Packing halls still stack many cartons of up to 30 kg by hand, which wears people out and sets the pace of the line. The integrators who equip such halls need a four-axis palletizing robot arm, delivered with its pedestal and suction gripper. It takes 600 × 500 mm cartons, 300 mm high, from a conveyor and stacks them on 1,200 × 1,000 mm pallets standing anywhere round it.

It works two shifts a day indoors, at 5 to 40 °C and in carton dust. The carton must stay level all the way. If power or air fails, the arm must not sink and the carton must not drop at once. Waist, shoulder and elbow need mechanical limits to ISO 10218-1, which do not rely on the control.

Integrators bring their own control cabinet, often change grippers, and service the arm on site with hand tools and a hoist. We are a small robot builder with a metalworking shop, and expect to make 200 a year. Our ovens treat wrought aluminium only; any other aluminium must go out for heat treatment.

| Item | Target or limit |
|---|---|
| Payload | 30 kg carton, swung at up to 4 m/s² |
| Working space | tool axis 1,100 to 1,600 mm from the waist axis; carton tops 450 to 2,200 mm above the floor |
| Speed: waist, shoulder, elbow, tool | 140, 125, 120, 420 °/s |
| Turning range | waist ±180°, tool ±180° |
| Carton level | within 1° in the working space |
| Foot on the floor | at most 950 × 950 mm |
| Mass with pedestal and gripper | at most 750 kg |
| Tool interface | ISO 9409-1-80-6-M8 |
| Supplies | 3 × 400 V drives in the cabinet, two 46-pole size 24B connectors; air at 6 bar |

## Design

**What the pallet asks of the arm**

The worst holding case is the arm stretched out with a 30 kg carton under about 22 kg of gripper. The worst reach is the far corner of the first layer, and the worst height is the far corner of the last.

The cups hang 312 mm below the wrist pivot. With a 1,000 mm pedestal the shoulder is 1,580 mm up and 160 mm out. The tool axis lies 170 mm beyond the wrist pivot.

- **Low and far:** the pivot is 818 mm below the shoulder. With the 770 mm lower arm level, the 1,080 mm forearm gives 160 + 770 + 705 + 170 = 1,805 mm. A 900 mm forearm would need a lower arm of 895 mm to reach 1,600.
- **High and far:** with the forearm 33° up, the cups reach 2,535 mm at 1,600 mm out. A 500 mm pedestal would stop at 2,035.
- **Too high a pedestal:** at 1,500 mm, with the lower arm level and the forearm hanging straight down, the cups stay 688 mm up and miss the first layer.

**Four choices that set the layout**

| Question | Chosen | Alternative, and why it loses |
|---|---|---|
| Keeping the carton level | Two parallelograms | A driven wrist adds about 8 kg at 1.85 m, 150 N m at the shoulder, and relies on the control |
| Elbow drive | At the elbow | On the turret it saves 24.5 × 9.81 × 0.77 = 185 N m, which the shoulder can spare, but needs another rod and crank |
| Waist motor | Beside the axis, geared 110:30 | On the axis it blocks the way for cables through a full turn |
| Cups | 99 of Ø40 with flow valves | With eight large cups, one bad seam loses an eighth of the hold |

**Torque at each axis**

Rated torque is motor torque × ratio × 0.8, or the reducer's rating if that is lower. The parallelograms make carton and gripper act at the wrist pivot.

| Axis | Needs | Rated |
|---|---|---|
| Waist | 4 m/s² at 1.6 m is 2.5 rad/s²; × at most about 576 kg m² = 1,440 N m | 16.7 × 127.8 × 0.8 = 1,700 N m |
| Shoulder | load 52 × 9.81 × 1.85 = 940 N m; with the arm, an estimated 1,950 | 21.5 × 141 × 0.8 = 2,420 N m |
| Elbow | load 52 × 9.81 × 1.08 = 550 N m; in all, an estimated 1,100 | 1,225 N m, the reducer's limit |
| Tool | 2.7 kg m² to full speed in 0.25 s: 79 N m, rotor aside | 2.4 × 57 × 0.8 = 109 N m |

No balancer is needed. The waist reducer's own bearings carry the whole arm; they are rated for 8,820 N m of tilt against an estimated 6,400. At the shoulder's 6,050 N m peak, the lower arm's shallowest section, about 205 × 100 mm with 9 mm walls, sees some 23 MPa. Yield, at 165 MPa, does not set that wall; fatigue at the arm's window is still to be worked out.

**Holding the wrist level**

The rear parallelogram has a 310 mm crank and the front one 200 mm. Both are anchored by one post on the turret. Carton and gripper put 52 × 9.81 × 0.17 = 87 N m on the wrist. With the forearm 33° up, the front parallelogram is 17° from flat, its lever is 58 mm, and the link carries 1.5 kN from that load alone. The controller holds the forearm between 33° above and 105° below level. Behind those limits, a post on the forearm meets lugs on the lever, and a switch in its tip opens the stop circuit first.

**A full turn that still has an end**

A fixed nose 20 mm wide and a 32 mm striker would take 52 mm at 188 mm radius, or 16° of the turn. So the striker drags a sliding dog 31 mm either way and stops 1.5° beyond ±180°. The drive's peak pushes with 4,250 / 0.191 = 22 kN. The aluminium tube behind each buffer folds at about 35 kN over 52 mm, absorbing 1,820 J. An estimated 1,720 J arrives at full speed. Shoulder and elbow end on polyurethane buffers in aluminium blocks, which are renewed after a crash. At full speed carton and gripper alone bring the shoulder ½ × 52 × 4.04² = 424 J: at least 42 kN over a 10 mm buffer, on top of the 57 kN its front stop is drawn for. Both joints need deeper buffers or crush pieces, not yet in the model.

**Gripping a carton**

With friction of 0.5, the carton asks 30 × (9.81 + 4 / 0.5) = 534 N. It fully covers 81 cups; at 25 kPa each holds 13 N, 1,050 N together. The ejector sits on the gripper, so the vacuum path is short.

**Pieces, materials and processes**

At 200 a year, sand moulds with cores suit the large hollow pieces. They ask for 1.5° of draft and 3 mm of stock on milled faces.

| Pieces | Material | Process |
|---|---|---|
| Turret, both arms, lever, links, wrist housing | A356, T6 treated outside | sand cast, milled |
| Rear box, base lid | A356, T6 treated outside | sand cast, milled |
| Base; link post | cast iron; ductile iron | sand cast, milled |
| Pedestal | S235 | sawn tube and laser-cut plate, welded; top faced afterwards |
| Shafts, link pins, waist dog, stop post | 42CrMo4 | turned or milled from treated bar |
| Centre gear, pinion | 16MnCr5 | hobbed, case-hardened |
| Dog cradle; crush tubes | S355; 6063-T6 | milled; sawn |
| Stop blocks, gripper adapter | 6061-T6 | sawn or laser-cut, machined |
| Gripper beam, chambers | 6063-T6 | extruded, sawn, drilled |
| Arm covers, elbow plate | 5052-H32, 6 mm | laser-cut, tapped |

Iron weighs 2.7 times as much as aluminium, so it stays in the base and in the post whose slim neck anchors both parallelograms. Motors, reducers, bearings, shaft seals, cups, valves and ejector are bought.

**Cables and air**

Cables rise through a 67 mm bore in the waist. Loose wires take 180° over 360 mm, or 500°/m. The bench-made harnesses of base, turret and arm plug together in the turret's rear box. The arm's harness and the air tube run through the lower arm and loop outside to the elbow. The gripper hose runs inside the forearm, then arches from wrist to gripper, clamped at both ends.

**Assembly and service**

The base, waist reducer and turret are joined first and set on the pedestal as one unit. Then come the waist motor, shoulder drive, lower arm, forearm, wrist and linkage, and the leak-tested gripper. Harnesses are drawn in before the last covers close. Each motor leaves on four screws with its gear on the shaft. The gripper also comes off on four screws, and its adapter stays on the flange. One Ø6 pin masters every axis. Two M20 eye bolts take the hoist; the load on their A356 threads is to be worked out, and hand-tool access tried.

**Check against the brief**

| Target | Verdict |
|---|---|
| 30 kg at 4 m/s² | Cups suffice and drives hold by the figures above; the elbow's mean torque over a cycle to be worked out, whole load path to be tested |
| Working space | Met: 1,000 to 1,805 mm at the tightest heights, cups to 2,535 mm at 1,600 |
| Speeds | Met without a carton; the waist needs 2,982 of 3,000 rpm. With one, the 4 m/s² limit keeps the axes slower: the waist to 90 °/s at 1.6 m |
| Turning range | Met by the joints; reach and life of the air tube, which passes the waist outside, and hose life at tool ±180° to be tested |
| Level within 1° | To be tested; estimated 0.4° in the working space, 1° with the forearm 33° up |
| Foot | Met: 820 × 820 mm of 950 × 950 |
| Mass | To be weighed: 570 kg planned, up to 655 kg estimated |
| Tool interface | Met: Ø50 register, six M8 and a Ø8 dowel on PCD 80 |
| Supplies | Met for 400 V and the two 24B connectors; whether 6 bar leaves the ejector 5 bar after 7.6 m of hose is to be worked out |
| Mechanical limits | Missed at the waist if its drive still pushes; not shown at shoulder and elbow at full speed; all three to be tested |
| Power or air failure | Arm: met, spring brakes hold 3,640 N m at the shoulder and 2,000 at the elbow. Air: missed on the most open board, where 81 × 0.26 × 25 = 527 l/min leaks into about 7 l and the carton drops in some 0.25 s; the ejector needs an air reservoir; holding time to be tested |
| Two shifts, dust, 5 to 40 °C | To be tested, once the limit switch's plug is a sealed one |

One weak spot I can't accept: the crush tubes have only 6% in hand, and that only if the waist drive has stopped pushing; if it still pushes, 22 kN × 52 mm adds 1,144 J, and 2,864 J arrive. Before release the tubes must absorb well over that in the same 52 mm, and the dog and its rod, striker, cradle and the waist reducer's bearings must bear the higher force. None of these changes is in the model yet: it still has the 1,820 J tubes and the stop parts that go with them.

Nor can I accept that the forearm is open beside its motor and at its slots, so dust reaches the plugs there: the limit switch's unsealed plug must become a sealed one. The ejector's air reservoir and the deeper buffers or crush pieces at shoulder and elbow are also due before release; none of this is in the model yet.

I accept these weak spots:

- The elbow has about a tenth in hand over its holding torque; speeding up a lift draws on its 3,060 N m peak.
- The tool joint allows ±360°, but the hose winds up beyond ±180°, so the control must stop it there.
- The outermost cups reach 5 mm past the carton's 500 mm side.

design.py (build123d, millimetres) builds the pieces and their assembly, and ends with product, the parts list, where each made piece names the folder of its shop programs. Its other words: bodies: what moves as one, the first standing still; joins: how the copies of a body hold; joints: a tree, each at 0 in the pose drawn; stops: copies that meet at the end of a range; loops: pins that close a linkage; couples: gears, screws, belts and cables; followers: pushed along until they touch; order: each copy with the way it comes from, and how far; show: about six seconds of the product at work; stands: false if it is held, hung or bolted down; mounted: what a wall, door or bench holds; pushed: stays until it is moved on; yearly: how many are made in a year; spec: the ratings, loads, sizes and flows of such a product; drives: what moves each axis; tools: tool points with their payload; harnesses: wires and cables with their ends, holds and runs, cut to length; tolerances: datums, sizes and fits that matter, by piece. Part 1 of 6:

FILE: design.py
"""Four-axis palletizing robot with two levelling parallelograms, on its pedestal, with a suction gripper."""

from dataclasses import dataclass
from functools import cache
from math import acos, asin, atan2, cos, degrees, dist, hypot, radians, sin, tan

from build123d import *


# ---------------------------------------------------------------- Skeleton
PEDESTAL_H = 1000
SHOULDER_OUT, SHOULDER_UP = 160, 580  # from the middle of the base face
LOWER_ARM_L, FOREARM_L, TOOL_OUT = 770, 1080, 170
REAR_CRANK, REAR_CRANK_ANGLE = 310, 154  # short side of the rear parallelogram
FRONT_CRANK, FRONT_CRANK_ANGLE = 200, 50  # short side of the front parallelogram
HEADING, LOWER_ARM_ANGLE, FOREARM_ANGLE = 84, 37, -65

# ---------------------------------------------------------------- Shop sizes
DRAFT, STOCK, CAST_EDGE = 1.5, 3, 5
LEAD_IN = 0.5
EDGE_BREAK, SHEET_BREAK, CAST_BREAK = 0.5, 0.3, 1  # of cut edges that a hand meets: on plates, on thin sheet, and where a milled face meets the cast skin
O_RING_LEAD, O_RING_LEAD_ANGLE = 2.5, 30  # of a bore that an O-ring is pushed into
GASKET_T, GASKET_SQUEEZED = 2, 1.6  # NBR of 50 Shore A
TOOLING_D = 8.5  # holes that screw a casting to its fixture
PLAY, EASY_PLAY = 0.04, 0.2  # come off the diameter of a spigot or journal
DOWEL_GRIP, DIAMOND_GRIP = 0.03, 0.025  # holes that keep a hardened dowel or diamond pin are reamed R7
DIAMOND_LAND, DIAMOND_ANGLE = 2, 30  # a carrier's dowel only clocks it: its relieved head gives 0.1 towards the register and away
DOWEL_POSITION, DOWEL_SLIP = 0.02, 0.04  # a stop's two dowels share its load, so both are round: the zone of their holes, which are reamed E7 in the stop
DOWEL_FLOAT = 1  # each way along a dowel's slot
FRONT_STOP_PIN, REAR_STOP_PIN, ELBOW_STOP_PIN, CRADLE_PIN = 20, 12, 10, 16
PITCH = {3: 0.5, 4: 0.7, 5: 0.8, 6: 1, 8: 1.25, 10: 1.5, 12: 1.75, 16: 2, 20: 2.5}
CLEAR = {3: 3.4, 4: 4.5, 5: 5.5, 6: 6.6, 8: 9, 10: 11, 12: 13.5, 16: 17.5, 20: 24}
G18, G18_PITCH, G14, G14_PITCH = 9.73, 0.907, 13.16, 1.337  # ISO 228 G1/8 and G1/4
GLAND_PITCH = 1.5  # EN 60423
HARNESS_PORT, HOSE_PORT, TUBE_PORT, SPARE_PORT = 32, 25, 20, 12  # gland threads; plugs pass them before the split glands go in
ZERO_PIN = 6  # one pin masters each axis, through a reamed hole on either side of it
WAIST_ZERO, SHOULDER_ZERO, ELBOW_ZERO, TOOL_ZERO = (203, 82), 156, 123, 90  # how far from the axes, and the waist's angle

# ---------------------------------------------------------------- Pedestal
FLOOR_W, FLOOR_T = 820, 15
ANCHOR_AT = (360, 270)
TOP_W, TOP_T, TOP_CORNER = 510, 20, 45
TOP_BLANK_T, PEDESTAL_HOLE = 25, 300
LEG_W, LEG_AT, TUBE_WALL, TUBE_R = 100, 170, 5, 8
LEG_L = PEDESTAL_H - TOP_T - FLOOR_T
RAIL_W, RAIL_H, RAIL_L = 80, 100, 2 * LEG_AT - LEG_W
RAIL_WALL = 3
RAIL_LEVELS = (420, 915)
GUSSET_T, GUSSET_TOP, GUSSET_FOOT = 10, 30, 180

# ---------------------------------------------------------------- Base (z from the base face)
FOOT_W, FOOT_T, FOOT_PAD = 430, 14, 22
FOOT_BOLT_AT, FOOT_DOWEL_AT = (188, 140), (198, 90)
FOOT_RECESS, FOOT_OPENING, FOOT_LEDGE = 10, 312, 22  # the seat of the bottom cover, the opening in it, and its top
BOTTOM_COVER_D, BOTTOM_COVER_T, BOTTOM_COVER_PCD = 348, 4, 330
TUNNEL_W, TUNNEL_ROOF = 200, 142
BASE_R, BASE_RING_R, BASE_H, BASE_WALL = 186, 172, 238, 10
BASE_DECK, WELL_FLOOR, WELL_R = 195, 220, 154  # underside of the deck, and the well in which the reducer turns
DRAIN_AT, DRAIN_D, DRAIN_Z = (72, 0), 9, 204
BASE_RIB_R, BASE_RIB_H, BASE_RIB_T = 256, 146, 26
HOUSING_W, HOUSING_BACK, HOUSING_H, HOUSING_FLOOR = 262, 395, 175, 12
LID_W, LID_L, LID_H, LID_WALL, LID_AT = 250, 180, 58, 5, -303
LID_SCREW_AT = (108, 73)
PLATE_W, PLATE_H, PLATE_T, PLATE_UP = 250, 166, 5, 88
PLATE_SCREW_AT, PLATE_EARTH_AT = (108, 64), (0, -48)
PLATE_MID_SCREW_AT, PLATE_OPENING, PLATE_GASKET = (22, 70), (190, 118, 12), (234, 158, 8)
PLATE_TOP, PLATE_LIP, PLATE_CORNER = 92, 30, 6
EARTH_BAR_AT, EARTH_BAR, EARTH_BAR_SCREWS, EARTH_WAYS, EARTH_PITCH = (-78, -314), (12, 92, 10), 76, 8, 8
SOCKET_APART, SOCKET_CUT, SOCKET_SCREW_AT = 110, (36, 112, 3), (16, 65)  # heavy-duty housing, size 24B
SOCKET_H, HOOD_H = 28, 76
LATCH_STUDS = [(-32, SOCKET_H + 9), (32, SOCKET_H + 9)]
# Waist stop: a striker under the turret's flange drags a sliding dog onto a buffer ring, 1.5 degrees beyond either end of the range. The ring takes the
# drive's peak torque, 22 kN. Behind it stands a tube that folds at about 35 kN over 52 mm, which is 1820 J; the loaded arm, stretched out at full speed,
# brings 1280 J and the rotor 440. Tubes, rings, rod and dog lie in a steel cradle on the base, and are renewed after a crash
DOG_AT, DOG_L, DOG_HALF, DOG_TRAVEL, DOG_ROD, STRIKER_W = (0, -191, 219), 44, 19, 31, 25, 32
DOG_NOSE, DOG_NOSE_AT, DOG_NOSE_TOP, DOG_ROOT = (20, 24, 3), (0, 3), 42, 2
RING_BUFFER_D, RING_BUFFER_L, CRUSH_D, CRUSH_WALL, CRUSH_L = 40, 10, 30, 2.5, 75
CRADLE_AT, CRADLE_BAR, CRADLE_CHEEK, CRADLE_BACK, CRADLE_FLOOR = (0, -180, 178), 60, 20, 16, 19

# ---------------------------------------------------------------- Turret (x forward, y left, z from the base face)
WAIST_FACE = 215  # the reducer's carrier face
FLANGE_R, FLANGE_Z, FLANGE_TOP = 230, 243, 286
NECK_R, NECK_TOP, TURRET_WALL = 188, 384, 10
GEAR_ROOM = (316, 372)  # floor and roof
DECK_Z = 485
BARREL_R, BARREL_RIGHT, SHROUD_LEFT, SHOULDER_MOTOR_FACE, BEAD_R = 170, 125, 62, 23, 133
BEAD_ANGLES = (64, 296)  # open towards the waist motor
WING_BACK, WING_LEFT, WING_FRONT = 189, 285, 66
CORBEL_TOP, CORBEL_NOSE, FRONT_STOP_W = 368, 256, 60  # the ledge that carries the front stop
WING_GLAND_LEFT, WING_GLAND_RIGHT = (254, 388), (-168, 418)
FRONT_EYE, REAR_EYE, EYE_Z = (308, 132), (-190, -70), 652
LIFTING_LUG, SIDE_LUG = (281, 336, 592, EYE_Z + 6), (132, 196, FLANGE_Z + 1, 277)  # x and z from and to
RIB_Y, RIB_T = -70, 50
BOX_W, BOX_H, BOX_DEEP, BOX_WALL, BOX_AT = 422, 148, 64, 5, (72, 379)
BOX_SCREW_AT, BOX_EAR = (194, 52), 8
BOARD_W, BOARD_H, BOARD_T, BOARD_AT, BOARD_HOLE_AT, STANDOFF_H = 150, 60, 1.6, (-20, 352), (70, 25), 10
MODULE, WHEEL_TEETH, PINION_TEETH, BACKLASH = 2, 110, 30, 0.1
WHEEL_Z, WHEEL_W, WHEEL_WEB, WHEEL_BORE, WHEEL_PCD = 333, 24, 12, 90, 104
GEAR_BEARING, GEAR_BEARING_Z = (130, 165, 18), 360  # bearing 61826
SLEEVE_SEAL, SLEEVE_SEAL_Z = (95, 10), GEAR_BEARING_Z + GEAR_BEARING[2] + 1
PINION_W, PINION_L, PINION_HUB = 28, 126, 52
WAIST_MOTOR_ANGLE = 107
SLEEVE_D, SLEEVE_BORE, SLEEVE_L, SLEEVE_FLANGE, SLEEVE_FLANGE_T, SLEEVE_PCD = 75, 67, 184, 108, 8, 94

# ---------------------------------------------------------------- Arms (x along the link, z to the right of the arm's plane)
SHOULDER_FACE, ELBOW_FACE, ELBOW_MOTOR_FACE = 140, 120, -20
ARM_WALL, LOWER_ARM_PARTING = 9, 147
# Rows: x, y from, y to, z from, z to, corner radius
LOWER_ARM_ROWS = [(0, -148, 148, 130, 228, 13), (50, -146, 138, 130, 230, 13), (115, -144, 100, 130, 234, 13), (180, -152, 66, 130, 238, 14),
                  (215, -157, 57, 101, 238, 15), (290, -162, 48, 101, 238, 15), (330, -163, 45, 126, 237, 15), (500, -161, 44, 126, 226, 15),
                  (540, -158, 51, 110, 216, 15), (600, -152, 72, 110, 198, 15), (690, -128, 103, 110, 176, 14), (LOWER_ARM_L, -112, 112, 110, 170, 13)]
LOWER_ARM_CREASES = [r[0] for r in LOWER_ARM_ROWS[3:9]]  # the inner side steps here
HUB_ROOM, HUB_WEB, HUB_RELIEF, HUB_COVER_D, HUB_COVER_Z, HUB_COVER_PCD = 226, 160, 46, 268, 224, 250
HUB_SEAT_D = HUB_COVER_D + 2
HUB_FLAT, HUB_FLAT_ANGLE, HUB_FLAT_Z = 133, 94, (174, 234)  # the rear link passes here while the front buffer is squeezed
COVER_T = 6  # four threads for a gland
WINDOW_AT, WINDOW_Z, WINDOW_COVER, WINDOW_SCREW_AT = (412, -55), 123, (150, 140), (63, 58)
WINDOW_OPENING, ARM_EARTH_AT = (106, 96, 16), (0, 50)
ARC_RIB_R, ARC_RIB_T, ARC_RIB_ANGLES = 206, 10, (-41, 11)
ARM_PADS = [((96, 166, -150, -120), 52, 16), ((542, 576, -163, -130), 24, 34)]  # x and y from and to, above and below the parting; the first meets the front buffer
BUFFER_RIB_T, BUFFER_RIBS = 8, [(138, -160, -106), (160, -160, -106), (251, 6, 70)]  # behind the walls that the shoulder's buffers meet: x, y from and to
SHORT_RIB, SHORT_RIB_DOWN = (50, 20, 5, (594, -92)), 40  # beside the square boss; below the parting
HUB_GLANDS, WINDOW_GLANDS = ((0, 0), (0, -45)), ((-18, 0), (24, 0))  # harness, air tube
FOREARM_WALL = 8
FOREARM_ROWS = [(0, -142, 142, -92, 105, 9), (60, -128, 142, -92, 105, 9), (120, -88, 140, -92, 101, 10), (180, -52, 135, -88, 91, 13),
                (260, -33, 126, -77, 78, 18), (380, -27, 112, -70, 70, 20), (600, -32, 86, -64, 64, 20), (850, -41, 60, -58, 58, 18),
                (1000, -46, 50, -55, 55, 13), (FOREARM_L, -48, 48, -55, 55, 10)]
FOREARM_SLOTS, SLOT_W = ((330, 150), (585, 150), (795, 125)), 42  # middle, length
RECESS = [(0, 0, 130), (150, -22, 22), (150, 50, 22)]  # circles that the rim of the motor recess runs round
RECESS_LEDGE, LEDGE_W = -80, 15
ELBOW_PLATE_SCREWS = [(164, -14), (164, 44), (0, -122), (86, -87), (79, 96)]
ELBOW_PLATE_GLANDS = ((120, 50), (124, 14), (120, -20))  # gripper hose, valve cables, spare air port
ELBOW_PLATE_CAPS = ((148, 14), (148, -16))
ENTRY_ANGLE, ENTRY_AT = -50, (122, -96, -48)  # where the harness enters the forearm's head, in its own direction
HEAD_TOP = 146
VALVE_BOX, VALVE_BOX_AT, SHEET_T, BEND_R = (230, 140, 134), (42, -24), 1.5, 1.5
VALVE_BOX_FEET, VALVE_BOX_LIP, VALVE_BOX_SCREW_AT = ((-70, 10), (-70, -38), (50, 10), (50, -38)), 26, (45, 16)
VALVE_BOX_GLANDS, BOX_PORT = ((36, 58), (-58, 58)), 32  # tube and cables in, gripper hose out
VALVE_SOCKET = (70, 58)
VALVE_SCREWS = ((-36, 48), (14, 68))
TRUNK_D, BRANCH_D, TUBE_D, HOSE_D, VALVE_CABLE_D = 16, 17, 10, 12, 8
SLEEVED_HOSE_D, TOOL_LEAD_D = 16, 10  # the hose with the gripper's cable, and the tool motor's leads
TWIN_BORES = ((TUBE_D, 5), (VALVE_CABLE_D, -6))  # of the box's inlet gland: size, offset
LEAD_CLIPS_AT = ((360, 94, 7), (620, 64, 7))  # bosses inside the forearm, over two of its slots
FOREARM_PADS = ((235, 40, 85), (770, 14, 65))
ELBOW_RANGE, OVERRUN = (-142, -5), 1.5  # the forearm against the lower arm, and how far beyond that the buffers stand
FOLD_BUFFER, STRETCH_BUFFER = (-180, -20), (-160, 60)  # middles of their faces, from the elbow

# ---------------------------------------------------------------- Levelling linkage
BOSS_Z, BOSS_R, LEVER_T = (212, 252), 30, 24  # the faces that carry the link pins
LEVER_HUB_Z, LEVER_HUB_R = (176, 247), 44
EYE_R, EYE_W, EYE_GAP, EYE_SHOULDER, EYE_PCD = 34, 30, 3, 4, 54
LINK_CAP_GAP = 0.4  # under a link cap's flange, so that its spigot clamps the outer rings
LINK_W, LINK_T, LINK_BOW = 50, 24, 46
FLUTE_STARTS, FLUTE_L = (0.1, 0.39, 0.68), 0.22  # as shares of a link's length
PIN_D, PIN_THREAD, BALL_OD, BALL_W = 20, 16, 42, 12  # bearing 6004-2RS
SHAFT_D, SHAFT_THREAD, TAPER_OD, TAPER_W = 30, 25, 55, 17  # bearing 32006
TAPER_SEAT, TAPER_PASSAGE = TAPER_OD - 0.06, 49  # R7, which stays tight in warm aluminium
COLLAR_D, COLLAR_L, SEAL_W, SHAFT_WASHER_T = 40, 12, 7, 4
LEVER_SHAFT_Z, LEVER_SHAFT_FLANGE, LEVER_SHAFT_FLANGE_T, LEVER_SHAFT_PCD = 152, 90, 20, 66
LEVER_CONES = (184, 227)  # backs of the two inner rings
CAP_D, CAP_T, CAP_PCD = 84, 6, 69
# Linkage stop: a post on the forearm swings between two lugs of the lever, which stays level. Just short of either lug a switch in the post's tip meets a
# screw head and opens the stop circuit, whatever the encoders say; so the post's buffer ring takes only the arm's weight, 900 N m or 6.3 kN
LINKAGE_RANGE, SWITCH_OVERRUN, LINKAGE_OVERRUN = (-105, 33), 1, 2.5  # the forearm above level, and how far beyond that switch and lugs stand
STOP_POST_R, STOP_POST_ANGLE, STOP_POST_Z = 142, 45, (100, 215)  # from the elbow; its seat and tip
STOP_POST_D, STOP_POST_FLATS, STOP_POST_COLLAR, STOP_POST_PILOT, STOP_POST_THREAD = 32, 27, 46, 26, 24
SWITCH_D, SWITCH_L, TARGET_Z, TARGET_FLATS, LEVER_LUG, LEVER_LUG_Z, HORN_R = 12, 35, 222, 13, (28, 20), 202, 30

# ---------------------------------------------------------------- Wrist (x forward, y left, z up from the pivot)
FORK_GAP, FORK_W, FORK_END, CHEEK_R = 116, 196, 77, 46
WRIST_TOP, WRIST_UNDER, WRIST_R, WRIST_BOSS_R = 5, -62, 100, 80
WRIST_POCKETS = [[(112, -238, 12), (160, -238, 12), (222, -88, 12), (124, -100, 12)],
                 [(84, -76, 12), (104, -68, 12)], [(104, 68, 12), (84, 76, 12)]]
NUT_SEAT, SLEEVE_END = 78, 83  # the setting sleeve stands proud of the cheek, so the nut sets the bearings
WRIST_PADS, WRIST_PAD_W, WRIST_PAD_UP, WRIST_PAD_DOWN, WRIST_BLEND = (90, 165), 46, 3, 54, 30
TOOL_FACE = -135
TOOL_FLANGE_D, TOOL_FLANGE_T, TOOL_D, TOOL_REGISTER, TOOL_PCD = 124, 20, 100, 50, 80  # ISO 9409-1-80-6-M8

# ---------------------------------------------------------------- Gripper (z from the tool flange)
ADAPTER_L, ADAPTER_T, ADAPTER_SCREW_AT, BEAM_DOWEL_AT = 250, 16, (40, 110), (35, 85)
RING_BORE, RING_L = 22, 10
BEAM_W, BEAM_H, BEAM_L, BEAM_WALL, BEAM_END_T = 120, 46, 532, 4, 20
CHAMBER_W, CHAMBER_H, CHAMBER_L, CHAMBER_PITCH = 186, 36, 520, 188
CUP_ROWS, CUP_ROW_PITCH, CUPS_IN_ROW, CUP_PITCH = 3, 68, 11, 47
CUP_D, CUP_STEM, CUP_H = 40, 15, 44
END_T, WEB_AT = 6, 35
CHAMBER_SCREWS = [(x, y) for x in (-86, 86) for y in (-12, 12)] + [(-WEB_AT, 0), (WEB_AT, 0)]
CHAMBER_PORTS = [(-14, 0), (14, 0)]
BEAM_SCREWS = [(x, y) for x in (-54.5, 54.5) for y in (-16, 16)]
ANGLE_W, ANGLE_T, ANGLE_L, ANGLE_HOLE = 35, 4, 28, 23
PORT_D, PORT_SLEEVE_L, PORT_SEAT, PORT_SEAT_DEPTH = 12, 8, 20, 2.2  # a sleeve in each port pilots the chamber and backs the O-ring
EJECTOR_AT, BLOW_OFF_AT = 200, -235
EJECTOR_BODY, EJECTOR_FOOT_T, EJECTOR_SCREW_AT, SUCTION_D = (72, 120, 40), 6, (43, 48), 22
STAY_AT, STAY_W, STAY_H, STAY_T, STAY_FOOT = -125, 56, 94, 3, 24  # the stay that clamps the hose on the gripper; it passes under the raised forearm
STAY_SCREWS, STAY_CLIP_AT, HOSE_RISE = ((-16, -12), (16, -12)), (9, 68), 30


def polar(r, angle):
    return r * cos(radians(angle)), r * sin(radians(angle))


def ring(pcd, count, first=0):
    return [polar(pcd / 2, first + 360 * k / count) for k in range(count)]


def four(x, y):
    return [(x, y), (-x, y), (-x, -y), (x, -y)]


def eight(x, y):
    return four(x, y) + four(y, x)


def row(count, pitch):
    return [(k - (count - 1) / 2) * pitch for k in range(count)]


REAR_PIN, FRONT_PIN = polar(REAR_CRANK, REAR_CRANK_ANGLE), polar(FRONT_CRANK, FRONT_CRANK_ANGLE)
WAIST_MOTOR_AT = polar(MODULE * (WHEEL_TEETH + PINION_TEETH) / 2, WAIST_MOTOR_ANGLE)


# ---------------------------------------------------------------- Catalogue sizes of the drives
@dataclass(frozen=True)
class Motor:
    frame: float
    length: float
    cap: float
    cap_d: float
    flange_t: float
    spigot: float
    pcd: float
    screw: int
    shaft: float
    shaft_l: float
    key: float
    end_screw: int
    sockets: tuple  # power, encoder: (thread, height above the flange, offset across)


LARGE_MOTOR = Motor(180, 302, 48, 124, 18, 114.3, 200, 12, 35, 79, 10, 12, ((40, 205, 0), (23, 326, 0)))
ELBOW_MOTOR = Motor(130, 162, 36, 92, 12, 110, 145, 8, 22, 55, 6, 8, ((23, 140, 20), (17, 179, -18)))
TOOL_MOTOR = Motor(80, 150, 35, 76, 8, 70, 90, 5, 19, 35, 6, 6, ((17, 95, 0), (17, 166, 0)))


@dataclass(frozen=True)
class Reducer:  # z = 0 is the carrier's output face, the motor is above
    flange: float
    flange_z: tuple
    pilot: float
    case_z: tuple
    case_screws: tuple  # circle, count, thread
    carrier: float
    length: float
    carrier_screws: tuple
    bore: float
    ratio: float
    dowel: tuple  # size, place on the carrier


WAIST_REDUCER = Reducer(345, (40, 62), 290, (10, 93), (316, 16, 12), 240, 100, (194, 12, 16), 80, 34.86, (10, (-72, 0)))
SHOULDER_REDUCER = Reducer(280, (35, 60), 238, (13, 88), (259, 24, 12), 204, 104, (174, 20, 12), 52, 141, (10, (55, 0)))
ELBOW_REDUCER = Reducer(222, (38, 58), 188, (11, 78), (205, 24, 8), 160, 90, (136, 18, 10), 38, 145, (10, (49, 0)))
FLANGE_DOWEL_ANGLE = 15
TOOL_REDUCER = Reducer(150, (30, 50), 123, (6, 66), (137, 16, 6), 100, 72, (TOOL_PCD, 6, 8), 22, 57, (6, polar(41, FLANGE_DOWEL_ANGLE)))
MOTOR_SEAL_DEEP, CARRIER_SEAL_D, CARRIER_SEAL_DEEP = 1.15, 64, 1.6  # recesses that squeeze cords of 1.5 and 2 by a fifth
INPUT_HUB_D, INPUT_HUB_Z = 118, (74, WHEEL_Z + WHEEL_W - WHEEL_WEB - WAIST_FACE)  # the waist reducer's hollow input gear


# ---------------------------------------------------------------- Sketches and features
def spans(circles):
    """Start, end and direction of each straight run of a belt laid anticlockwise round circles (x, y, r); a negative r is a hollow."""
    out = []
    for (ax, ay, ar), (bx, by, br) in zip(circles, [*circles[1:], circles[0]]):
        way = atan2(by - ay, bx - ax) + asin((ar - br) / hypot(bx - ax, by - ay))
        out.append(((ax + ar * sin(way), ay - ar * cos(way)), (bx + br * sin(way), by - br * cos(way)), (cos(way), sin(way))))
    return out


def belt(circles):
    """The face inside such a belt."""
    runs, edges = spans(circles), []
    for (a, b, heading), (c, _, _) in zip(runs, [*runs[1:], runs[0]]):
        edges.append(Edge.make_line(a, b))
        if dist(b, c) > 1e-6:
            edges.append(Edge.make_tangent_arc(b, heading, c))
    return Face(Wire(edges))


def sweep_between(a, b, r):
    """The hollow of radius r that leads a belt from circle a to circle b."""
    span, near, far = dist(a[:2], b[:2]), a[2] + r + 0.05, b[2] + r + 0.05
    lean = atan2(b[1] - a[1], b[0] - a[0]) - acos((span ** 2 + near ** 2 - far ** 2) / (2 * span * near))
    return a[0] + near * cos(lean), a[1] + near * sin(lean), -r


def outline(points):
    """A face through corners (x, y) or (x, y, radius)."""
    if sum(a[0] * b[1] - a[1] * b[0] for a, b in zip(points, [*points[1:], points[0]])) < 0:
        points = points[::-1]
    circles = []
    for before, corner, after in zip([points[-1], *points], points, [*points[1:], points[0]]):
        here, r = Vector(corner[:2]), corner[2] if len(corner) > 2 else 0
        u, v = (Vector(before[:2]) - here).normalized(), (Vector(after[:2]) - here).normalized()
        centre = here + (u + v).normalized() * (r / sin(acos(u.dot(v)) / 2)) if r else here
        circles.append((centre.X, centre.Y, r if v.cross(u).Z > 0 else -r))
    return belt(circles)


def between(x0, x1, y0, y1, r=0):
    return outline([(x0, y0, r), (x1, y0, r), (x1, y1, r), (x0, y1, r)])


def oblong(w, h, r=0, at=(0, 0)):
    return between(at[0] - w / 2, at[0] + w / 2, at[1] - h / 2, at[1] + h / 2, r)


def disc(d, at=(0, 0)):
    return Pos(*at) * Face(Wire.make_circle(d / 2))


def arc_band(r, width, start, end):
    with BuildSketch(mode=Mode.PRIVATE) as band:
        SlotArc(Edge.make_three_point_arc(*[polar(r, angle) for angle in (start, (start + end) / 2, end)]), width)
    return band.face()


def octagon(w, corner, r=0):
    a, b = w / 2, w / 2 - corner
    return outline([(*p, r) for p in ((a, b), (b, a), (-b, a), (-a, b), (-a, -b), (-b, -a), (b, -a), (a, -b))])


def hexagon(flats):
    return outline(ring(flats / cos(radians(30)), 6))


def prism(sketch, z0, z1, plane=Plane.XY, mode=Mode.ADD):
    extrude(plane.offset(z0) * sketch, z1 - z0, dir=plane.z_dir, mode=mode)


def turned(profile, plane=Plane.XY, mode=Mode.ADD):
    """Revolves corners (r, z) about the plane's normal."""
    revolve(plane * (Plane.XZ * outline(profile)), Axis(plane.origin, plane.z_dir), mode=mode)


def bored(d, z0, z1, at=((0, 0),), plane=Plane.XY):
    add([Solid.make_cylinder(d / 2, z1 - z0, Plane(plane.from_local_coords((x, y, z0)), plane.x_dir, plane.z_dir)) for x, y in at], mode=Mode.SUBTRACT)


def drafted(sketch, up, down=0, edge=CAST_EDGE, plane=Plane.XY, draft=DRAFT):
    """A cast lump: the sketch lies in the parting and narrows both ways, with rounded edges."""
    with BuildPart() as lump:
        for way, height in ((1, up), (-1, down)):
            if height:
                half = Solid.extrude_taper(sketch, (0, 0, height), draft)
                half = half.fillet(edge, half.faces().sort_by(Axis.Z)[-1].edges()) if edge else half
                add(plane * (half if way > 0 else half.mirror(Plane.XY)))
    return lump.part


def blended(lump, r=CAST_EDGE):
    """Adds a lump, with a fillet where it meets the casting."""
    add(lump)
    fillet(edges(Select.NEW), r)


def draft_hole(d, up, down, plane=Plane.XY):
    """A hole that the sand leaves, narrowest in the parting."""
    lean = tan(radians(2 * DRAFT))
    turned([(0, -down), (d / 2 + lean * down, -down), (d / 2, 0), (d / 2 + lean * up, up), (0, up)], plane, Mode.SUBTRACT)


def section(y0, y1, z0, z1, r, parting):
    low, high = ((abs(z - parting)) * tan(radians(DRAFT)) for z in (z0, z1))
    return [(y1 - low, z0, r), (y1, parting), (y1 - high, z1, r), (y0 + high, z1, r), (y0, parting), (y0 + low, z0, r)]


def row_at(rows, x):
    """The row at x, on curves through the given rows that never overshoot them."""
    rates = [[(v - u) / (b[0] - a[0]) for u, v in zip(a, b)] for a, b in zip(rows, rows[1:])]
    level = [1] + [0] * 5
    slopes = [level, *([2 * p * q / (p + q) if p * q > 0 else 0 for p, q in zip(a, b)] for a, b in zip(rates, rates[1:])), level]
    k = max(i for i in range(len(rows) - 1) if rows[i][0] <= x)
    h = rows[k + 1][0] - rows[k][0]
    t = (x - rows[k][0]) / h
    return [(1 + 2 * t) * (1 - t) ** 2 * a + t * (1 - t) ** 2 * h * p + t * t * (3 - 2 * t) * b + t * t * (t - 1) * h * q
            for a, b, p, q in zip(rows[k], rows[k + 1], slopes[k], slopes[k + 1])]


def lofted(rows, parting, x0, x1, wall=0, flat=False):
    """An arm's skin between two stations, or with a wall the room inside it; `flat` keeps its inner side plane."""
    steps, wires = max(round((x1 - x0) / 30), 3), []
    first, last = row_at(rows, x0)[3], row_at(rows, x1)[3]
    for k in range(steps + 1):
        x, y0, y1, z0, z1, r = row_at(rows, x0 + (x1 - x0) * k / steps)
        z0 = first + (last - first) * k / steps if flat else z0
        corners = section(y0 + wall, y1 - wall, z0 + wall, z1 - wall, max(r - wall, 6), parting)
        wires.append(Plane.YZ.offset(x) * outline(corners).outer_wire())
    return Solid.make_loft(wires)


def barrel_end(end_row, parting, way):
    """The half barrel that closes an arm round its joint."""
    x, _, _, z0, z1, _ = end_row
    half = outline([(0, z0), *section(*end_row[1:], parting)[:3], (0, z1)])
    return Solid.revolve(Plane((x, 0, 0), (0, -way, 0), (-way, 0, 0)) * half, 180, Axis((x, 0, 0), (0, 0, 1)))


def facing(way, x=0, y=0, z=0):
    """A plane through a point whose normal points out of the metal."""
    normal, across = {"+z": ((0, 0, 1), (1, 0, 0)), "-z": ((0, 0, -1), (1, 0, 0)), "+y": ((0, 1, 0), (-1, 0, 0)), "-y": ((0, -1, 0), (1, 0, 0)),
                      "+x": ((1, 0, 0), (0, 1, 0)), "-x": ((-1, 0, 0), (0, -1, 0))}[way]
    return Plane((x, y, z), across, normal)


def flipped(points):
    """Points as a face that looks along -z sees them."""
    return [(p[0], -p[1], *p[2:]) for p in points]


def bore_mouth(r, length, angle):
    return [(r, -length), (r + length * tan(radians(angle)), 0)]


@dataclass
class Cut:
    """A machined feature; it goes into the metal from its plane, and clears what stands up to `above` over it."""
    name: str
    plane: Plane

    def places(self, lift=0):
        return [self.plane.location * Pos(x, y, lift) for x, y in self.at]

    def round_tools(self, profile):
        tool = Solid.revolve(Plane.XZ * outline(profile), 360, Axis.Z)
        return [place * tool for place in self.places()]


@dataclass
class Flat(Cut):
    """A milled face: open all round, or with a corner radius r a pocket."""
    w: float
    h: float
    r: float = 0
    above: float = STOCK + 1

    def tools(self):
        return [self.plane * Solid.extrude(oblong(self.w, self.h, self.r), (0, 0, self.above))]


@dataclass
class Ledge(Cut):
    """A step milled inside a belt of circles."""
    circles: list
    above: float

    def tools(self):
        return [self.plane * Solid.extrude(belt(self.circles), (0, 0, self.above))]


@dataclass
class Seat(Cut):
    """A round face or bore; `free` is the diameter that is open before the cut. A fit has a lead-in, which for a `seal` is long and shallow."""
    d: float
    depth: float = 0
    free: float = 0
    above: float = 0
    fit: bool = False
    at: tuple = ((0, 0),)
    seal: bool = False

    def lead(self):
        return (O_RING_LEAD, O_RING_LEAD_ANGLE) if self.seal else (LEAD_IN, 45)

    def tools(self):
        r = self.d / 2
        mouth = bore_mouth(r, *self.lead()) if self.fit else [(r, self.above)]
        return self.round_tools(list(dict.fromkeys([(0, -self.depth), (r, -self.depth), *mouth, (0, mouth[-1][1])])))


@dataclass
class DowelSlot(Cut):
    """A slot that fits a dowel across, H7, and lets it float along the plane's x."""
    d: float
    depth: float

    def ends(self):
        return [(x, 0, self.d / 2) for x in (-DOWEL_FLOAT, DOWEL_FLOAT)]

    def tools(self):
        return [self.plane * Solid.extrude(belt(self.ends()), (0, 0, -self.depth))]


@dataclass
class Rim(Cut):
    """The chamfer round a boss of radius r, or with a negative r round a recess. The chamfer mill's point runs as far off the edge as the chamfer is wide."""
    r: float
    at: tuple = ((0, 0),)
    size: float = CAST_BREAK

    def path_r(self):
        return abs(self.r + self.size)

    def tools(self):
        tip, deep = self.path_r(), 2 * self.size
        return self.round_tools([(tip, -deep), (tip + deep + 1, 1), (tip - deep - 1, 1)])


@dataclass
class Arris(Cut):
    """Such chamfers along straight edges of a face; each runs from one point to another with the metal on its right."""
    runs: list
    size: float = CAST_BREAK

    def paths(self):
        outs = [Vector(0, 0, self.size).cross((Vector(b) - Vector(a)).normalized()) for a, b in self.runs]
        return [[(x + out.X, y + out.Y) for x, y in run] for run, out in zip(self.runs, outs)]

    def tools(self):
        deep = 2 * self.size
        return [drafted(belt([(*end, deep + 1) for end in path]), 0, deep + 0.95, 0, self.plane.offset(1), 45) for path in self.paths()]


@dataclass
class Holes(Cut):
    """Drilled holes, `depth` at full diameter. With `thread` they are tapped so deep; `spot` is a flat seat down to the plane, `sink` a countersink."""
    at: list
    d: float
    depth: float = 0
    thread: float = 0
    pitch: float = 0
    spot: float = 0
    sink: float = 0
    above: float = 0
    ream: bool = False

    def __post_init__(self):
        self.pitch = self.pitch or (PITCH[self.d] if self.thread else 0)
        self.core = round(self.d - self.pitch + 0.001, 1)
        self.depth = self.depth or self.thread + 3 * self.pitch
        self.point = self.core / 2 / tan(radians(70))

    def tools(self):
        r, profile = self.d / 2, [(0, -self.depth - self.point), (self.d / 2 if self.ream else self.core / 2, -self.depth)]
        if self.thread:
            profile += [(self.core / 2, -self.thread), (r, -self.thread)]
        if self.spot:
            profile += [(r, 0), (self.spot / 2, 0), (self.spot / 2, self.above)]
        elif self.sink:
            profile += [(r, r - self.sink / 2), (self.sink / 2, 0)]
        else:
            profile += [(r, self.above)]
        return self.round_tools([*profile, (0, profile[-1][1])])


def machined(cuts):
    if cuts:
        add([tool for cut in cuts for tool in cut.tools()], mode=Mode.SUBTRACT, clean=False)


CENTRE = [(0, 0)]


def case_taps(reducer, plane, thread):
    pcd, count, d = reducer.case_screws
    return Holes("reducer case screws", plane, ring(pcd, count, 180 / count), d, thread=thread)


def carrier_ring(reducer):
    pcd, count, _ = reducer.carrier_screws
    return ring(pcd, count, 180 / count)


def carrier_dowel(reducer, plane):
    d, at = reducer.dowel
    return Holes("carrier dowel", plane, [at], d - DIAMOND_GRIP, d + 2, ream=True)


def narrowed(half, rise):
    """What the draft leaves of a radius or half width, so far from the parting."""
    return round(half - abs(rise) * tan(radians(DRAFT)), 1)


def boss_rims(r, ends, parting, at):
    return [Rim("boss", facing(way, z=z), narrowed(r, z - parting), places) for way, z, places in zip(("-z", "+z"), ends, (flipped(at), at))]


def zero_hole(plane, depth):
    return Holes("mastering hole", plane, CENTRE, ZERO_PIN, depth, ream=True, above=1)


def motor_taps(motor, plane, thread):
    return Holes("motor screws", plane, ring(motor.pcd, 4, 45), motor.screw, thread=thread)


def motor_seat(motor, plane, depth=LEAD_IN):
    return [Seat("motor O-ring recess", plane, motor.spigot + 4, MOTOR_SEAL_DEEP), Seat("motor pilot", plane.offset(-MOTOR_SEAL_DEEP), motor.spigot, depth, fit=True)]


def grease_ports(plane, at, depth):
    return Holes("grease ports", plane, at, 10, depth, thread=depth - 2, pitch=1, above=1)


def tooling_holes(plane, at, depth, d=TOOLING_D, sink=0):
    return Holes("tooling holes", plane, at, d, depth, sink=sink)


def gland_port(plane, d, depth, above=0):
    return Holes("gland port", plane, CENTRE, d, depth, thread=depth - 3, pitch=GLAND_PITCH, spot=d + 13 if above else 0, above=above or 1)


def gasket(outside, inside, taps):
    with BuildPart() as seal:
        prism(outside, 0, GASKET_T)
        prism(inside, 0, GASKET_T, mode=Mode.SUBTRACT)
        bored(CLEAR[taps.d], 0, GASKET_T, taps.at)
    return seal.part


# ---------------------------------------------------------------- Pedestal, MAG welded
TOP_FACE = Flat("robot seat", facing("+z", z=TOP_T), TOP_W, TOP_W, above=TOP_BLANK_T - TOP_T)  # faced after welding, flat within 0.2
TOP_TAPS = Holes("base bolts", facing("+z", z=TOP_T), eight(*FOOT_BOLT_AT), 16, thread=TOP_T + 5)
FOOT_DOWELS = four(*FOOT_DOWEL_AT)[::2]
TOP_DOWELS = Holes("base dowels", facing("+z", z=TOP_T), FOOT_DOWELS, 12, TOP_T + 3, ream=True)  # from the same jig as the base's


def floor_plate_blank():
    with BuildPart() as plate:
        prism(oblong(FLOOR_W, FLOOR_W, 40), 0, FLOOR_T)
        bored(PEDESTAL_HOLE, 0, FLOOR_T)
        bored(CLEAR[20], 0, FLOOR_T, eight(*ANCHOR_AT))
    return plate.part


def rims(plate, axis=Axis.Z):
    """The outlines of a plate's two faces."""
    faces = plate.faces().sort_by(axis)
    return faces[0].outer_wire().edges() + faces[-1].outer_wire().edges()


def make_floor_plate():
    with BuildPart() as plate:
        add(floor_plate_blank())
        chamfer(plate.edges().filter_by(Plane.XY), EDGE_BREAK)
    return plate.part


def top_plate_blank():
    with BuildPart() as plate:
        prism(octagon(TOP_W, TOP_CORNER, 10), 0, TOP_BLANK_T)
        bored(PEDESTAL_HOLE, 0, TOP_BLANK_T)
    return plate.part


def make_top_plate():
    with BuildPart() as plate:
        add(top_plate_blank())
        machined([TOP_FACE, TOP_TAPS, TOP_DOWELS])
        chamfer(rims(plate), EDGE_BREAK)
    return plate.part


def vent(w, length):
    return Holes("weld vent", facing("-x", -w / 2, 0, length / 2), CENTRE, 6, TUBE_WALL + 2)


def tube(w, h, length, wall):
    with BuildPart() as piece:
        prism(oblong(w, h, TUBE_R), 0, length)
        prism(oblong(w - 2 * wall, h - 2 * wall, TUBE_R - wall), 0, length, mode=Mode.SUBTRACT)
        machined([vent(w, length)])
    return piece.part


def make_leg():
    return tube(LEG_W, LEG_W, LEG_L, TUBE_WALL)


def make_rail():
    return tube(RAIL_H, RAIL_W, RAIL_L, RAIL_WALL)


GUSSET_SLOPE = [(GUSSET_FOOT, 0), (GUSSET_TOP, LEG_L)]  # its free edge; the other three are welded


def gusset_blank():
    with BuildPart() as gusset:
        prism(outline([(0, 0), *GUSSET_SLOPE, (0, LEG_L)]), 0, GUSSET_T)
    return gusset.part


def make_gusset():
    with BuildPart() as gusset:
        add(gusset_blank())
        chamfer(gusset.edges().sort_by(SortBy.LENGTH)[-2:], EDGE_BREAK)
    return gusset.part


# ---------------------------------------------------------------- Base
REAR_FACE = facing("-y", 0, -HOUSING_BACK, PLATE_UP)
FOOT_HOLES = Holes("foot bolts", facing("+z", z=FOOT_PAD), eight(*FOOT_BOLT_AT), CLEAR[16], FOOT_PAD + 1, spot=33, above=6)
WAIST_CARRIER_SEATS = Seat("carrier screw seats", facing("-z", z=BASE_DECK), 26, above=4, at=carrier_ring(WAIST_REDUCER))
LID_TAPS = Holes("lid screws", facing("+z", 0, LID_AT, HOUSING_H), four(*LID_SCREW_AT), 6, thread=18)
PLATE_TAPS = Holes("connector plate screws", REAR_FACE, four(*PLATE_SCREW_AT) + [(x, 0) for x in row(2, 2 * PLATE_SCREW_AT[0])] + four(*PLATE_MID_SCREW_AT), 6, thread=26)
FLOOR_TAPS = Holes("clip and earth screws", facing("-z"), [(17.5, 252), *flipped([(EARTH_BAR_AT[0], EARTH_BAR_AT[1] + y) for y in row(2, EARTH_BAR_SCREWS)])], 6, thread=FOOT_LEDGE + 4)
BOTTOM_SEAT = Seat("bottom cover seat", facing("-z", z=FOOT_RECESS), BOTTOM_COVER_D + 2, free=FOOT_OPENING - 4, above=STOCK + 1)
BOTTOM_TAPS = Holes("bottom cover screws", BOTTOM_SEAT.plane, ring(BOTTOM_COVER_PCD, 12, 15), 6, thread=FOOT_LEDGE - FOOT_RECESS + 3)
CRADLE_FACE = facing("+z", *CRADLE_AT)
CRADLE_TAPS = Holes("cradle screws", CRADLE_FACE, [(x, y - 8) for x, y in four(78, 10.5)], 10, thread=20)
CRADLE_PINS = Holes("cradle dowels", CRADLE_FACE, [(x, -6) for x in row(2, 90)], CRADLE_PIN - DOWEL_GRIP, 24, ream=True)
BASE_FOOT, BASE_BACK = Flat("foot", facing("-z", y=-95), FOOT_W + 10, 640), Flat("connector plate face", REAR_FACE, HOUSING_W + 10, 200, above=6)
BASE_DOWELS = Holes("dowels", facing("-z"), flipped(FOOT_DOWELS), 12, FOOT_PAD + 6, ream=True)
WAIST_CARRIER_HOLES = Holes("carrier screws", facing("+z", z=WAIST_FACE), WAIST_CARRIER_SEATS.at, CLEAR[16], WAIST_FACE - BASE_DECK + 4)
WAIST_DOWEL = carrier_dowel(WAIST_REDUCER, WAIST_CARRIER_HOLES.plane)
DRAIN_WELL = Holes("drain", facing("+z", z=WAIST_FACE - PORT_SEAT_DEPTH), [DRAIN_AT], DRAIN_D, 14, spot=18, above=3)
ZERO_PAD = Plane.XY.offset(205).rotated((0, 0, 90 + WAIST_ZERO[1]))
BASE_TOP_CUTS = [
    Flat("top face", facing("+z", -20, -18, BASE_H), 400, 384),
    Seat("well floor", facing("+z", z=WELL_FLOOR), WAIST_REDUCER.pilot + 8, free=230, above=STOCK + 1),
    Seat("carrier register", facing("+z", z=WELL_FLOOR), WAIST_REDUCER.carrier, WELL_FLOOR - WAIST_FACE, free=110, fit=True), WAIST_CARRIER_HOLES, WAIST_DOWEL, DRAIN_WELL,
    Flat("cradle seat", Plane(CRADLE_FACE.location * Pos(0, -7)), TUNNEL_W + 24, CRADLE_BAR + 16, 11, CRADLE_BAR + 1), CRADLE_TAPS, CRADLE_PINS,
    Flat("gap in the well's rim", facing("+z", 0, 10 - WELL_R, WELL_FLOOR), 130, 36, 11, BASE_H - WELL_FLOOR + 1),
    zero_hole(facing("+z", *polar(WAIST_ZERO[0], 90 + WAIST_ZERO[1]), BASE_H), 35),
    Flat("lid face", facing("+z", 0, LID_AT - 6, HOUSING_H), HOUSING_W + 24, LID_L + 16, 11), LID_TAPS,
    Seat("earth seats", facing("+z", z=HOUSING_FLOOR + 2), 26, above=4, at=flipped(FLOOR_TAPS.at[1:]))]
WAIST_DRAIN = Holes("drain port", facing("+x", BASE_RING_R - 1, 0, DRAIN_Z), CENTRE, 10, BASE_RING_R - DRAIN_AT[0] - 3, thread=12, pitch=1, above=2)
BASE_JIG_HOLES = [FOOT_HOLES, BASE_DOWELS, PLATE_TAPS, WAIST_DRAIN]
BASE_CUTS = [BASE_FOOT, BOTTOM_SEAT, BOTTOM_TAPS, WAIST_CARRIER_SEATS, FLOOR_TAPS, *BASE_TOP_CUTS, BASE_BACK, *BASE_JIG_HOLES]


def housing_edges(way, z):
    """Both sides and the back of the connector housing, where a milled face meets them."""
    half, front = narrowed(HOUSING_W / 2, z), -FOOT_W / 2 - 5
    corners = [(half, front), (half, -HOUSING_BACK), (-half, -HOUSING_BACK), (-half, front)]
    corners = corners if way == "+z" else flipped(corners)[::-1]
    return Arris("connector housing", facing(way, z=z), list(zip(corners, corners[1:])))


HOUSING_EDGES = [housing_edges("-z", 0), housing_edges("+z", HOUSING_H)]


def zero_pad(margin=0):
    return between(BASE_RING_R - 12, WAIST_ZERO[0] + 9 + margin, -12 - margin, 12 + margin, 6)


def base_skin():
    with BuildPart() as skin:
        add(drafted(octagon(FOOT_W, 40, 20), FOOT_T, STOCK, 2))
        turned([(0, 0), (BASE_R + 1, 0), (BASE_R - 2, 112, 8), (BASE_RING_R + 6, 148, 3), (BASE_RING_R + 1, 150, 3), (BASE_RING_R - 1.5, BASE_H + STOCK),
                (WELL_R + 1, BASE_H + STOCK), (WELL_R, WELL_FLOOR + STOCK, 3), (117, WELL_FLOOR + STOCK), (116, WAIST_FACE + STOCK), (0, WAIST_FACE + STOCK)])
        for k in range(4):
            pad = outline([(50, 50, 10), (212, 76, 10), (212, 173, 18), (173, 212, 18), (76, 212, 10)])
            blended(drafted(pad, FOOT_PAD + 2, 0, 3, Plane.XY.rotated((0, 0, 90 * k))))
            blended(drafted(between(160, BASE_RIB_R, -BASE_RIB_T / 2 - 2, BASE_RIB_T / 2 + 2, 12), BASE_RIB_H, plane=Plane.XY.rotated((0, 0, 45 + 90 * k))))
        add(drafted(between(-HOUSING_W / 2, HOUSING_W / 2, -HOUSING_BACK - 5.8, -202, 14), HOUSING_H + STOCK, STOCK, 2))
        blended(drafted(between(-TUNNEL_W / 2 - 8, TUNNEL_W / 2 + 8, -230, -120, 14), 160), 3)  # cable tunnel
        add(drafted(between(5 - TUNNEL_W / 2, TUNNEL_W / 2 - 5, -211, -120, 6), CRADLE_AT[2] + STOCK - 150, edge=0, plane=Plane.XY.offset(150)))  # pad of the cradle
        add(drafted(zero_pad(), BASE_H + STOCK - ZERO_PAD.origin.Z, edge=2, plane=ZERO_PAD))
    return skin.part

def base_room():
    inner, top = BASE_R - BASE_WALL, BASE_RING_R - BASE_WALL
    with BuildPart() as room:
        turned([(0, -50), (inner - 1, -50), (inner + 1, 0), (inner - 2, 108, 20), (top + 1, 144, 20), (top - 1, BASE_DECK - 2, 10), (57, BASE_DECK - 2), (55, BASE_H + 40), (0, BASE_H + 40)])
        floor = Plane.XY.offset(HOUSING_FLOOR)
        add(drafted(between(-HOUSING_W / 2 + BASE_WALL, HOUSING_W / 2 - BASE_WALL, -HOUSING_BACK + 12, -216, 14), HOUSING_H - 27, plane=floor))
        add(drafted(between(-81, 81, -240, -100, 14), TUNNEL_ROOF - HOUSING_FLOOR, plane=floor))
        add(drafted(oblong(190, 140, 16, (0, LID_AT + 2)), 70, plane=Plane.XY.offset(HOUSING_H - 25)))
        prism(between(-200, -139, TUNNEL_ROOF, BASE_H, 8), -90, 90, Plane.YZ, Mode.SUBTRACT)  # metal under the cradle
        prism(oblong(*PLATE_OPENING), -30, 30, REAR_FACE)
        turned([(FOOT_OPENING / 2, FOOT_RECESS - STOCK), (BASE_R - 4, FOOT_RECESS - STOCK), (BASE_R - 4, FOOT_LEDGE, 4), (FOOT_OPENING / 2, FOOT_LEDGE, 4)], mode=Mode.SUBTRACT)
        add(drafted(oblong(46, 26, 6, (8, -FLOOR_TAPS.at[0][1])), FOOT_LEDGE - HOUSING_FLOOR, edge=2, plane=floor), mode=Mode.SUBTRACT)  # boss of the harness clip
        for at in flipped(FLOOR_TAPS.at[1:]):  # bosses of the earth bar
            add(drafted(disc(20, at), 2 + STOCK, edge=0, plane=floor), mode=Mode.SUBTRACT)
    return room.part


def make_base():
    with BuildPart() as base:
        add(base_skin())
        add(base_room(), mode=Mode.SUBTRACT)
        machined(BASE_CUTS)
        machined(HOUSING_EDGES)
    return base.part


def make_bottom_cover():
    with BuildPart() as cover:
        prism(disc(BOTTOM_COVER_D), 0, BOTTOM_COVER_T)
        bored(CLEAR[6], 0, BOTTOM_COVER_T, BOTTOM_TAPS.at)
    return cover.part


def make_bottom_gasket():
    return gasket(disc(BOTTOM_COVER_D), disc(FOOT_OPENING + 2), BOTTOM_TAPS)


LID_HOLES = Holes("screws", facing("+z", z=LID_H - 10), four(*LID_SCREW_AT), CLEAR[6], LID_H - 9, spot=12, above=11)
LID_CUTS = [Flat("rim", facing("-z"), LID_W + 10, LID_L + 10), LID_HOLES]


def notched(w, h, x, y, r):
    """An oblong whose corners are left out from x and y on."""
    quarter = [(w / 2, y, r), (x, y, r), (x, h / 2, r)]
    half = quarter + [(-a, b, c) for a, b, c in quarter[::-1]]
    return outline(half + [(-a, -b, c) for a, b, c in half])


COVER_PARTING = Plane.XY.offset(-STOCK)


def base_lid_skin():
    return drafted(oblong(LID_W, LID_L, 10), LID_H + STOCK, plane=COVER_PARTING)


def base_lid_hollow():
    return notched(LID_W - 2 * LID_WALL, LID_L - 2 * LID_WALL, LID_SCREW_AT[0] - 8, LID_SCREW_AT[1] - 8, 8)


def base_lid_casting():
    with BuildPart() as lid:
        add(base_lid_skin())
        add(drafted(base_lid_hollow(), LID_H + STOCK - LID_WALL - 1, edge=3, plane=COVER_PARTING), mode=Mode.SUBTRACT)
    return lid.part


def make_base_lid():
    with BuildPart() as lid:
        add(base_lid_casting())
        machined(LID_CUTS)
    return lid.part


def make_lid_gasket():
    return gasket(oblong(LID_W, LID_L, 10), base_lid_hollow(), LID_TAPS)


def make_plate_gasket():
    return gasket(oblong(*PLATE_GASKET), oblong(*PLATE_OPENING), PLATE_TAPS)


SOCKETS_AT = [(x, 0) for x in row(2, SOCKET_APART)]
SOCKET_TAPS = Holes("socket screws", facing("+z", z=PLATE_T), [(x + u, v) for x, _ in SOCKETS_AT for u, v in four(*SOCKET_SCREW_AT)], 4, thread=PLATE_T + 2)
PLATE_EARTH_TAP = Holes("earth stud", SOCKET_TAPS.plane, [PLATE_EARTH_AT], 6, thread=PLATE_T + 3)


def make_connector_plate():
    t, foot = PLATE_T, -PLATE_H / 2
    with BuildPart() as plate:
        prism(outline([(foot, 0), (PLATE_TOP, 0, 2 * t), (PLATE_TOP, PLATE_LIP), (PLATE_TOP - t, PLATE_LIP), (PLATE_TOP - t, t, t), (foot, t)]), -PLATE_W / 2, PLATE_W / 2, Plane.YZ)
        fillet(plate.edges().filter_by(Axis.Z).group_by(Axis.Y)[0] + plate.edges().filter_by(Axis.Y).group_by(Axis.Z)[-1], PLATE_CORNER)
        for at in SOCKETS_AT:
            prism(oblong(*SOCKET_CUT, at), 0, t, mode=Mode.SUBTRACT)
        bored(CLEAR[6], 0, t, PLATE_TAPS.at)
        machined([SOCKET_TAPS, PLATE_EARTH_TAP])
    return plate.part


# ---------------------------------------------------------------- Turret
WAIST_CASE = facing("-z", z=WAIST_FACE + WAIST_REDUCER.flange_z[1])
WAIST_PAD = facing("+z", *WAIST_MOTOR_AT, DECK_Z)
SHOULDER_PAD = facing("+y", SHOULDER_OUT, SHOULDER_MOTOR_FACE, SHOULDER_UP)
SHOULDER_CASE = facing("-y", SHOULDER_OUT, SHOULDER_REDUCER.flange_z[1] - SHOULDER_FACE, SHOULDER_UP)
POST_FACE = facing("-y", SHOULDER_OUT, -BOSS_Z[0], SHOULDER_UP)
POST_SCREWS, POST_DOWELS = [(-312, -150), (-266, -150), (-312, -236), (-266, -236)], [(-289, -172), (-289, -214)]  # from the shoulder axis
BOX_FACE, BOARD_FACE, BRACKET_FACE = (facing("-x", -WING_BACK, *at) for at in (BOX_AT, BOARD_AT, (0, 392)))
WAIST_CASE_TAPS, SHOULDER_CASE_TAPS = case_taps(WAIST_REDUCER, WAIST_CASE, 26), case_taps(SHOULDER_REDUCER, SHOULDER_CASE, 29)
WAIST_MOTOR_TAPS, SHOULDER_MOTOR_TAPS = motor_taps(LARGE_MOTOR, WAIST_PAD, 30), motor_taps(LARGE_MOTOR, SHOULDER_PAD, 20)
POST_TAPS = Holes("post screws", POST_FACE, POST_SCREWS, 12, thread=28)
POST_PINS = Holes("post dowels", POST_FACE, POST_DOWELS, 8, 26, ream=True)
BOX_TAPS = Holes("rear box screws", BOX_FACE, four(*BOX_SCREW_AT), 6, thread=15)
BOARD_TAPS = Holes("board standoffs", BOARD_FACE, four(*BOARD_HOLE_AT), 3, thread=7)
BRACKET_TAPS = Holes("cable bracket screws", BRACKET_FACE, [(-14, 0), (14, 0)], 5, thread=10)
EYE_TAPS = Holes("eye bolts", facing("+z", z=EYE_Z), [FRONT_EYE, REAR_EYE], 20, thread=34, spot=42, above=9)
REAR_STOP_TAPS = Holes("rear stop screws", facing("+z", -105, RIB_Y, EYE_Z), [(-9, 0), (19, 0)], 16, thread=32)
REAR_STOP_PINS = Holes("rear stop dowels", REAR_STOP_TAPS.plane, [(-31, 0), (41, 0)], REAR_STOP_PIN - DOWEL_GRIP, 24, ream=True)
SADDLE_FACE = facing("-y", y=-BARREL_RIGHT)
FRONT_STOP_TAPS = Holes("front stop screws", SADDLE_FACE, [(190, 396), (226, 396)], 16, thread=31)
FRONT_STOP_PINS = Holes("front stop dowel", SADDLE_FACE, [(80, 410)], FRONT_STOP_PIN - DOWEL_GRIP, 42, ream=True)
RIB_TAP = Holes("user hole", facing("-x", -220, RIB_Y, 640), CENTRE, 10, thread=12, above=1)
TURRET_PORTS = [grease_ports(facing("+y", 0, NECK_R, 330), CENTRE, 16), grease_ports(facing("-y", 0, -NECK_R, 358), CENTRE, 16),
                grease_ports(SHOULDER_PAD.offset(STOCK), [(0, 102), (0, -102)], 42)]
TURRET_GLANDS = [gland_port(Plane((-WING_FRONT - abs(y) * tan(radians(DRAFT)), y, z), (0, 0, 1), (*polar(1, DRAFT * y / abs(y)), 0)), HARNESS_PORT, 28) for y, z in (WING_GLAND_LEFT, WING_GLAND_RIGHT)]
TURRET_TOOLING = tooling_holes(facing("-z", z=FLANGE_Z), [(0, 203), (50, 197), (100, 177), (100, -177), (-210, 25), (-210, -25), (-250, 50), (-250, -50)], FLANGE_TOP - FLANGE_Z + 2)
TURRET_SIDE_TOOLING = [tooling_holes(facing("+y", 268, 32, 261), CENTRE, 66), tooling_holes(facing("+y", -45, RIB_Y + RIB_T / 2, 600), CENTRE, RIB_T + 2)]
TURRET_BACK_TOOLING = [tooling_holes(facing("+x", -WING_FRONT - 4, *WING_GLAND_LEFT), CENTRE, 24), tooling_holes(facing("+x", 336, 100, 612), CENTRE, 58),
                       *[tooling_holes(facing(way, x, 11 - BOSS_Z[0], 387), CENTRE, 66) for way, x in (("+x", -WING_FRONT), ("-x", -WING_BACK - STOCK))]]
TURRET_GATE = Flat("gate", facing("-z", 262, 0, FLANGE_Z + 2), 62, 80, 11, 10)
BOX_SEAT = Flat("rear box face", Plane(BOX_FACE.location * Pos(-5, 7)), BOX_W + 22, BOX_H + 34, 11)
TURRET_WAIST_CUTS = [
    Seat("case face", WAIST_CASE, WAIST_REDUCER.flange + 7, free=280, above=STOCK + 1),
    Seat("case register", WAIST_CASE, WAIST_REDUCER.pilot, 41, free=280, fit=True, seal=True), WAIST_CASE_TAPS,
    Seat("gear bearing seat", facing("-z", z=GEAR_BEARING_Z + 1), GEAR_BEARING[1], GEAR_BEARING[2], free=84, fit=True),
    Seat("sleeve seal seat", facing("-z", z=SLEEVE_SEAL_Z), *SLEEVE_SEAL, free=78, fit=True), TURRET_GATE, zero_hole(facing("-z", *polar(*WAIST_ZERO), 270), 17),
    Flat("waist motor face", Plane(WAIST_PAD.location * Pos(0, 7)), 204, 196, 11, 10), *motor_seat(LARGE_MOTOR, WAIST_PAD, 6 - MOTOR_SEAL_DEEP),
    Seat("pinion passage", WAIST_PAD.offset(-6), 74, 12), WAIST_MOTOR_TAPS,
    Flat("rear stop face", facing("+z", -100, RIB_Y, EYE_Z), 100, 80, 11, 9), REAR_STOP_TAPS, REAR_STOP_PINS, EYE_TAPS]
TURRET_SHOULDER_CUTS = [
    Seat("case recess", SHOULDER_CASE, SHOULDER_REDUCER.flange + 6, free=226, above=STOCK + 1),
    Seat("case register", SHOULDER_CASE, SHOULDER_REDUCER.pilot, 31, free=226, fit=True, seal=True), SHOULDER_CASE_TAPS,
    Seat("shoulder motor register", facing("-y", SHOULDER_OUT, -11, SHOULDER_UP), LARGE_MOTOR.spigot, 38, free=100),
    Flat("post face", facing("-y", -130, -BOSS_Z[0], 387), 160, 200, 11), POST_TAPS, POST_PINS,
    Seat("barrel rim", facing("-y", SHOULDER_OUT, -BARREL_RIGHT, SHOULDER_UP), 2 * BARREL_R, free=290, above=STOCK + 1),
    zero_hole(facing("-y", SHOULDER_OUT - SHOULDER_ZERO, -BARREL_RIGHT, SHOULDER_UP), 16),
    Flat("saddle face", facing("-y", 150, -BARREL_RIGHT, 435), 240, 88, 11),
    Flat("front stop ledge", facing("-y", 212, -BARREL_RIGHT, CORBEL_TOP + 17), 124, 34, 11, FRONT_STOP_W + STOCK + 1), FRONT_STOP_TAPS, FRONT_STOP_PINS,
    Flat("shoulder motor face", SHOULDER_PAD, 186, 186, 11), *motor_seat(LARGE_MOTOR, SHOULDER_PAD), SHOULDER_MOTOR_TAPS]
TURRET_JIG_HOLES = [*TURRET_PORTS, BOX_TAPS, BOARD_TAPS, BRACKET_TAPS, RIB_TAP, *TURRET_GLANDS]
RIB_SIDE = [(30, 470, 8), (30, 657, 8), (-220, 657, 8), (-220, 598, 8), (-160, 574, 20), (-136, 550, 20), (-136, 470, 8)]
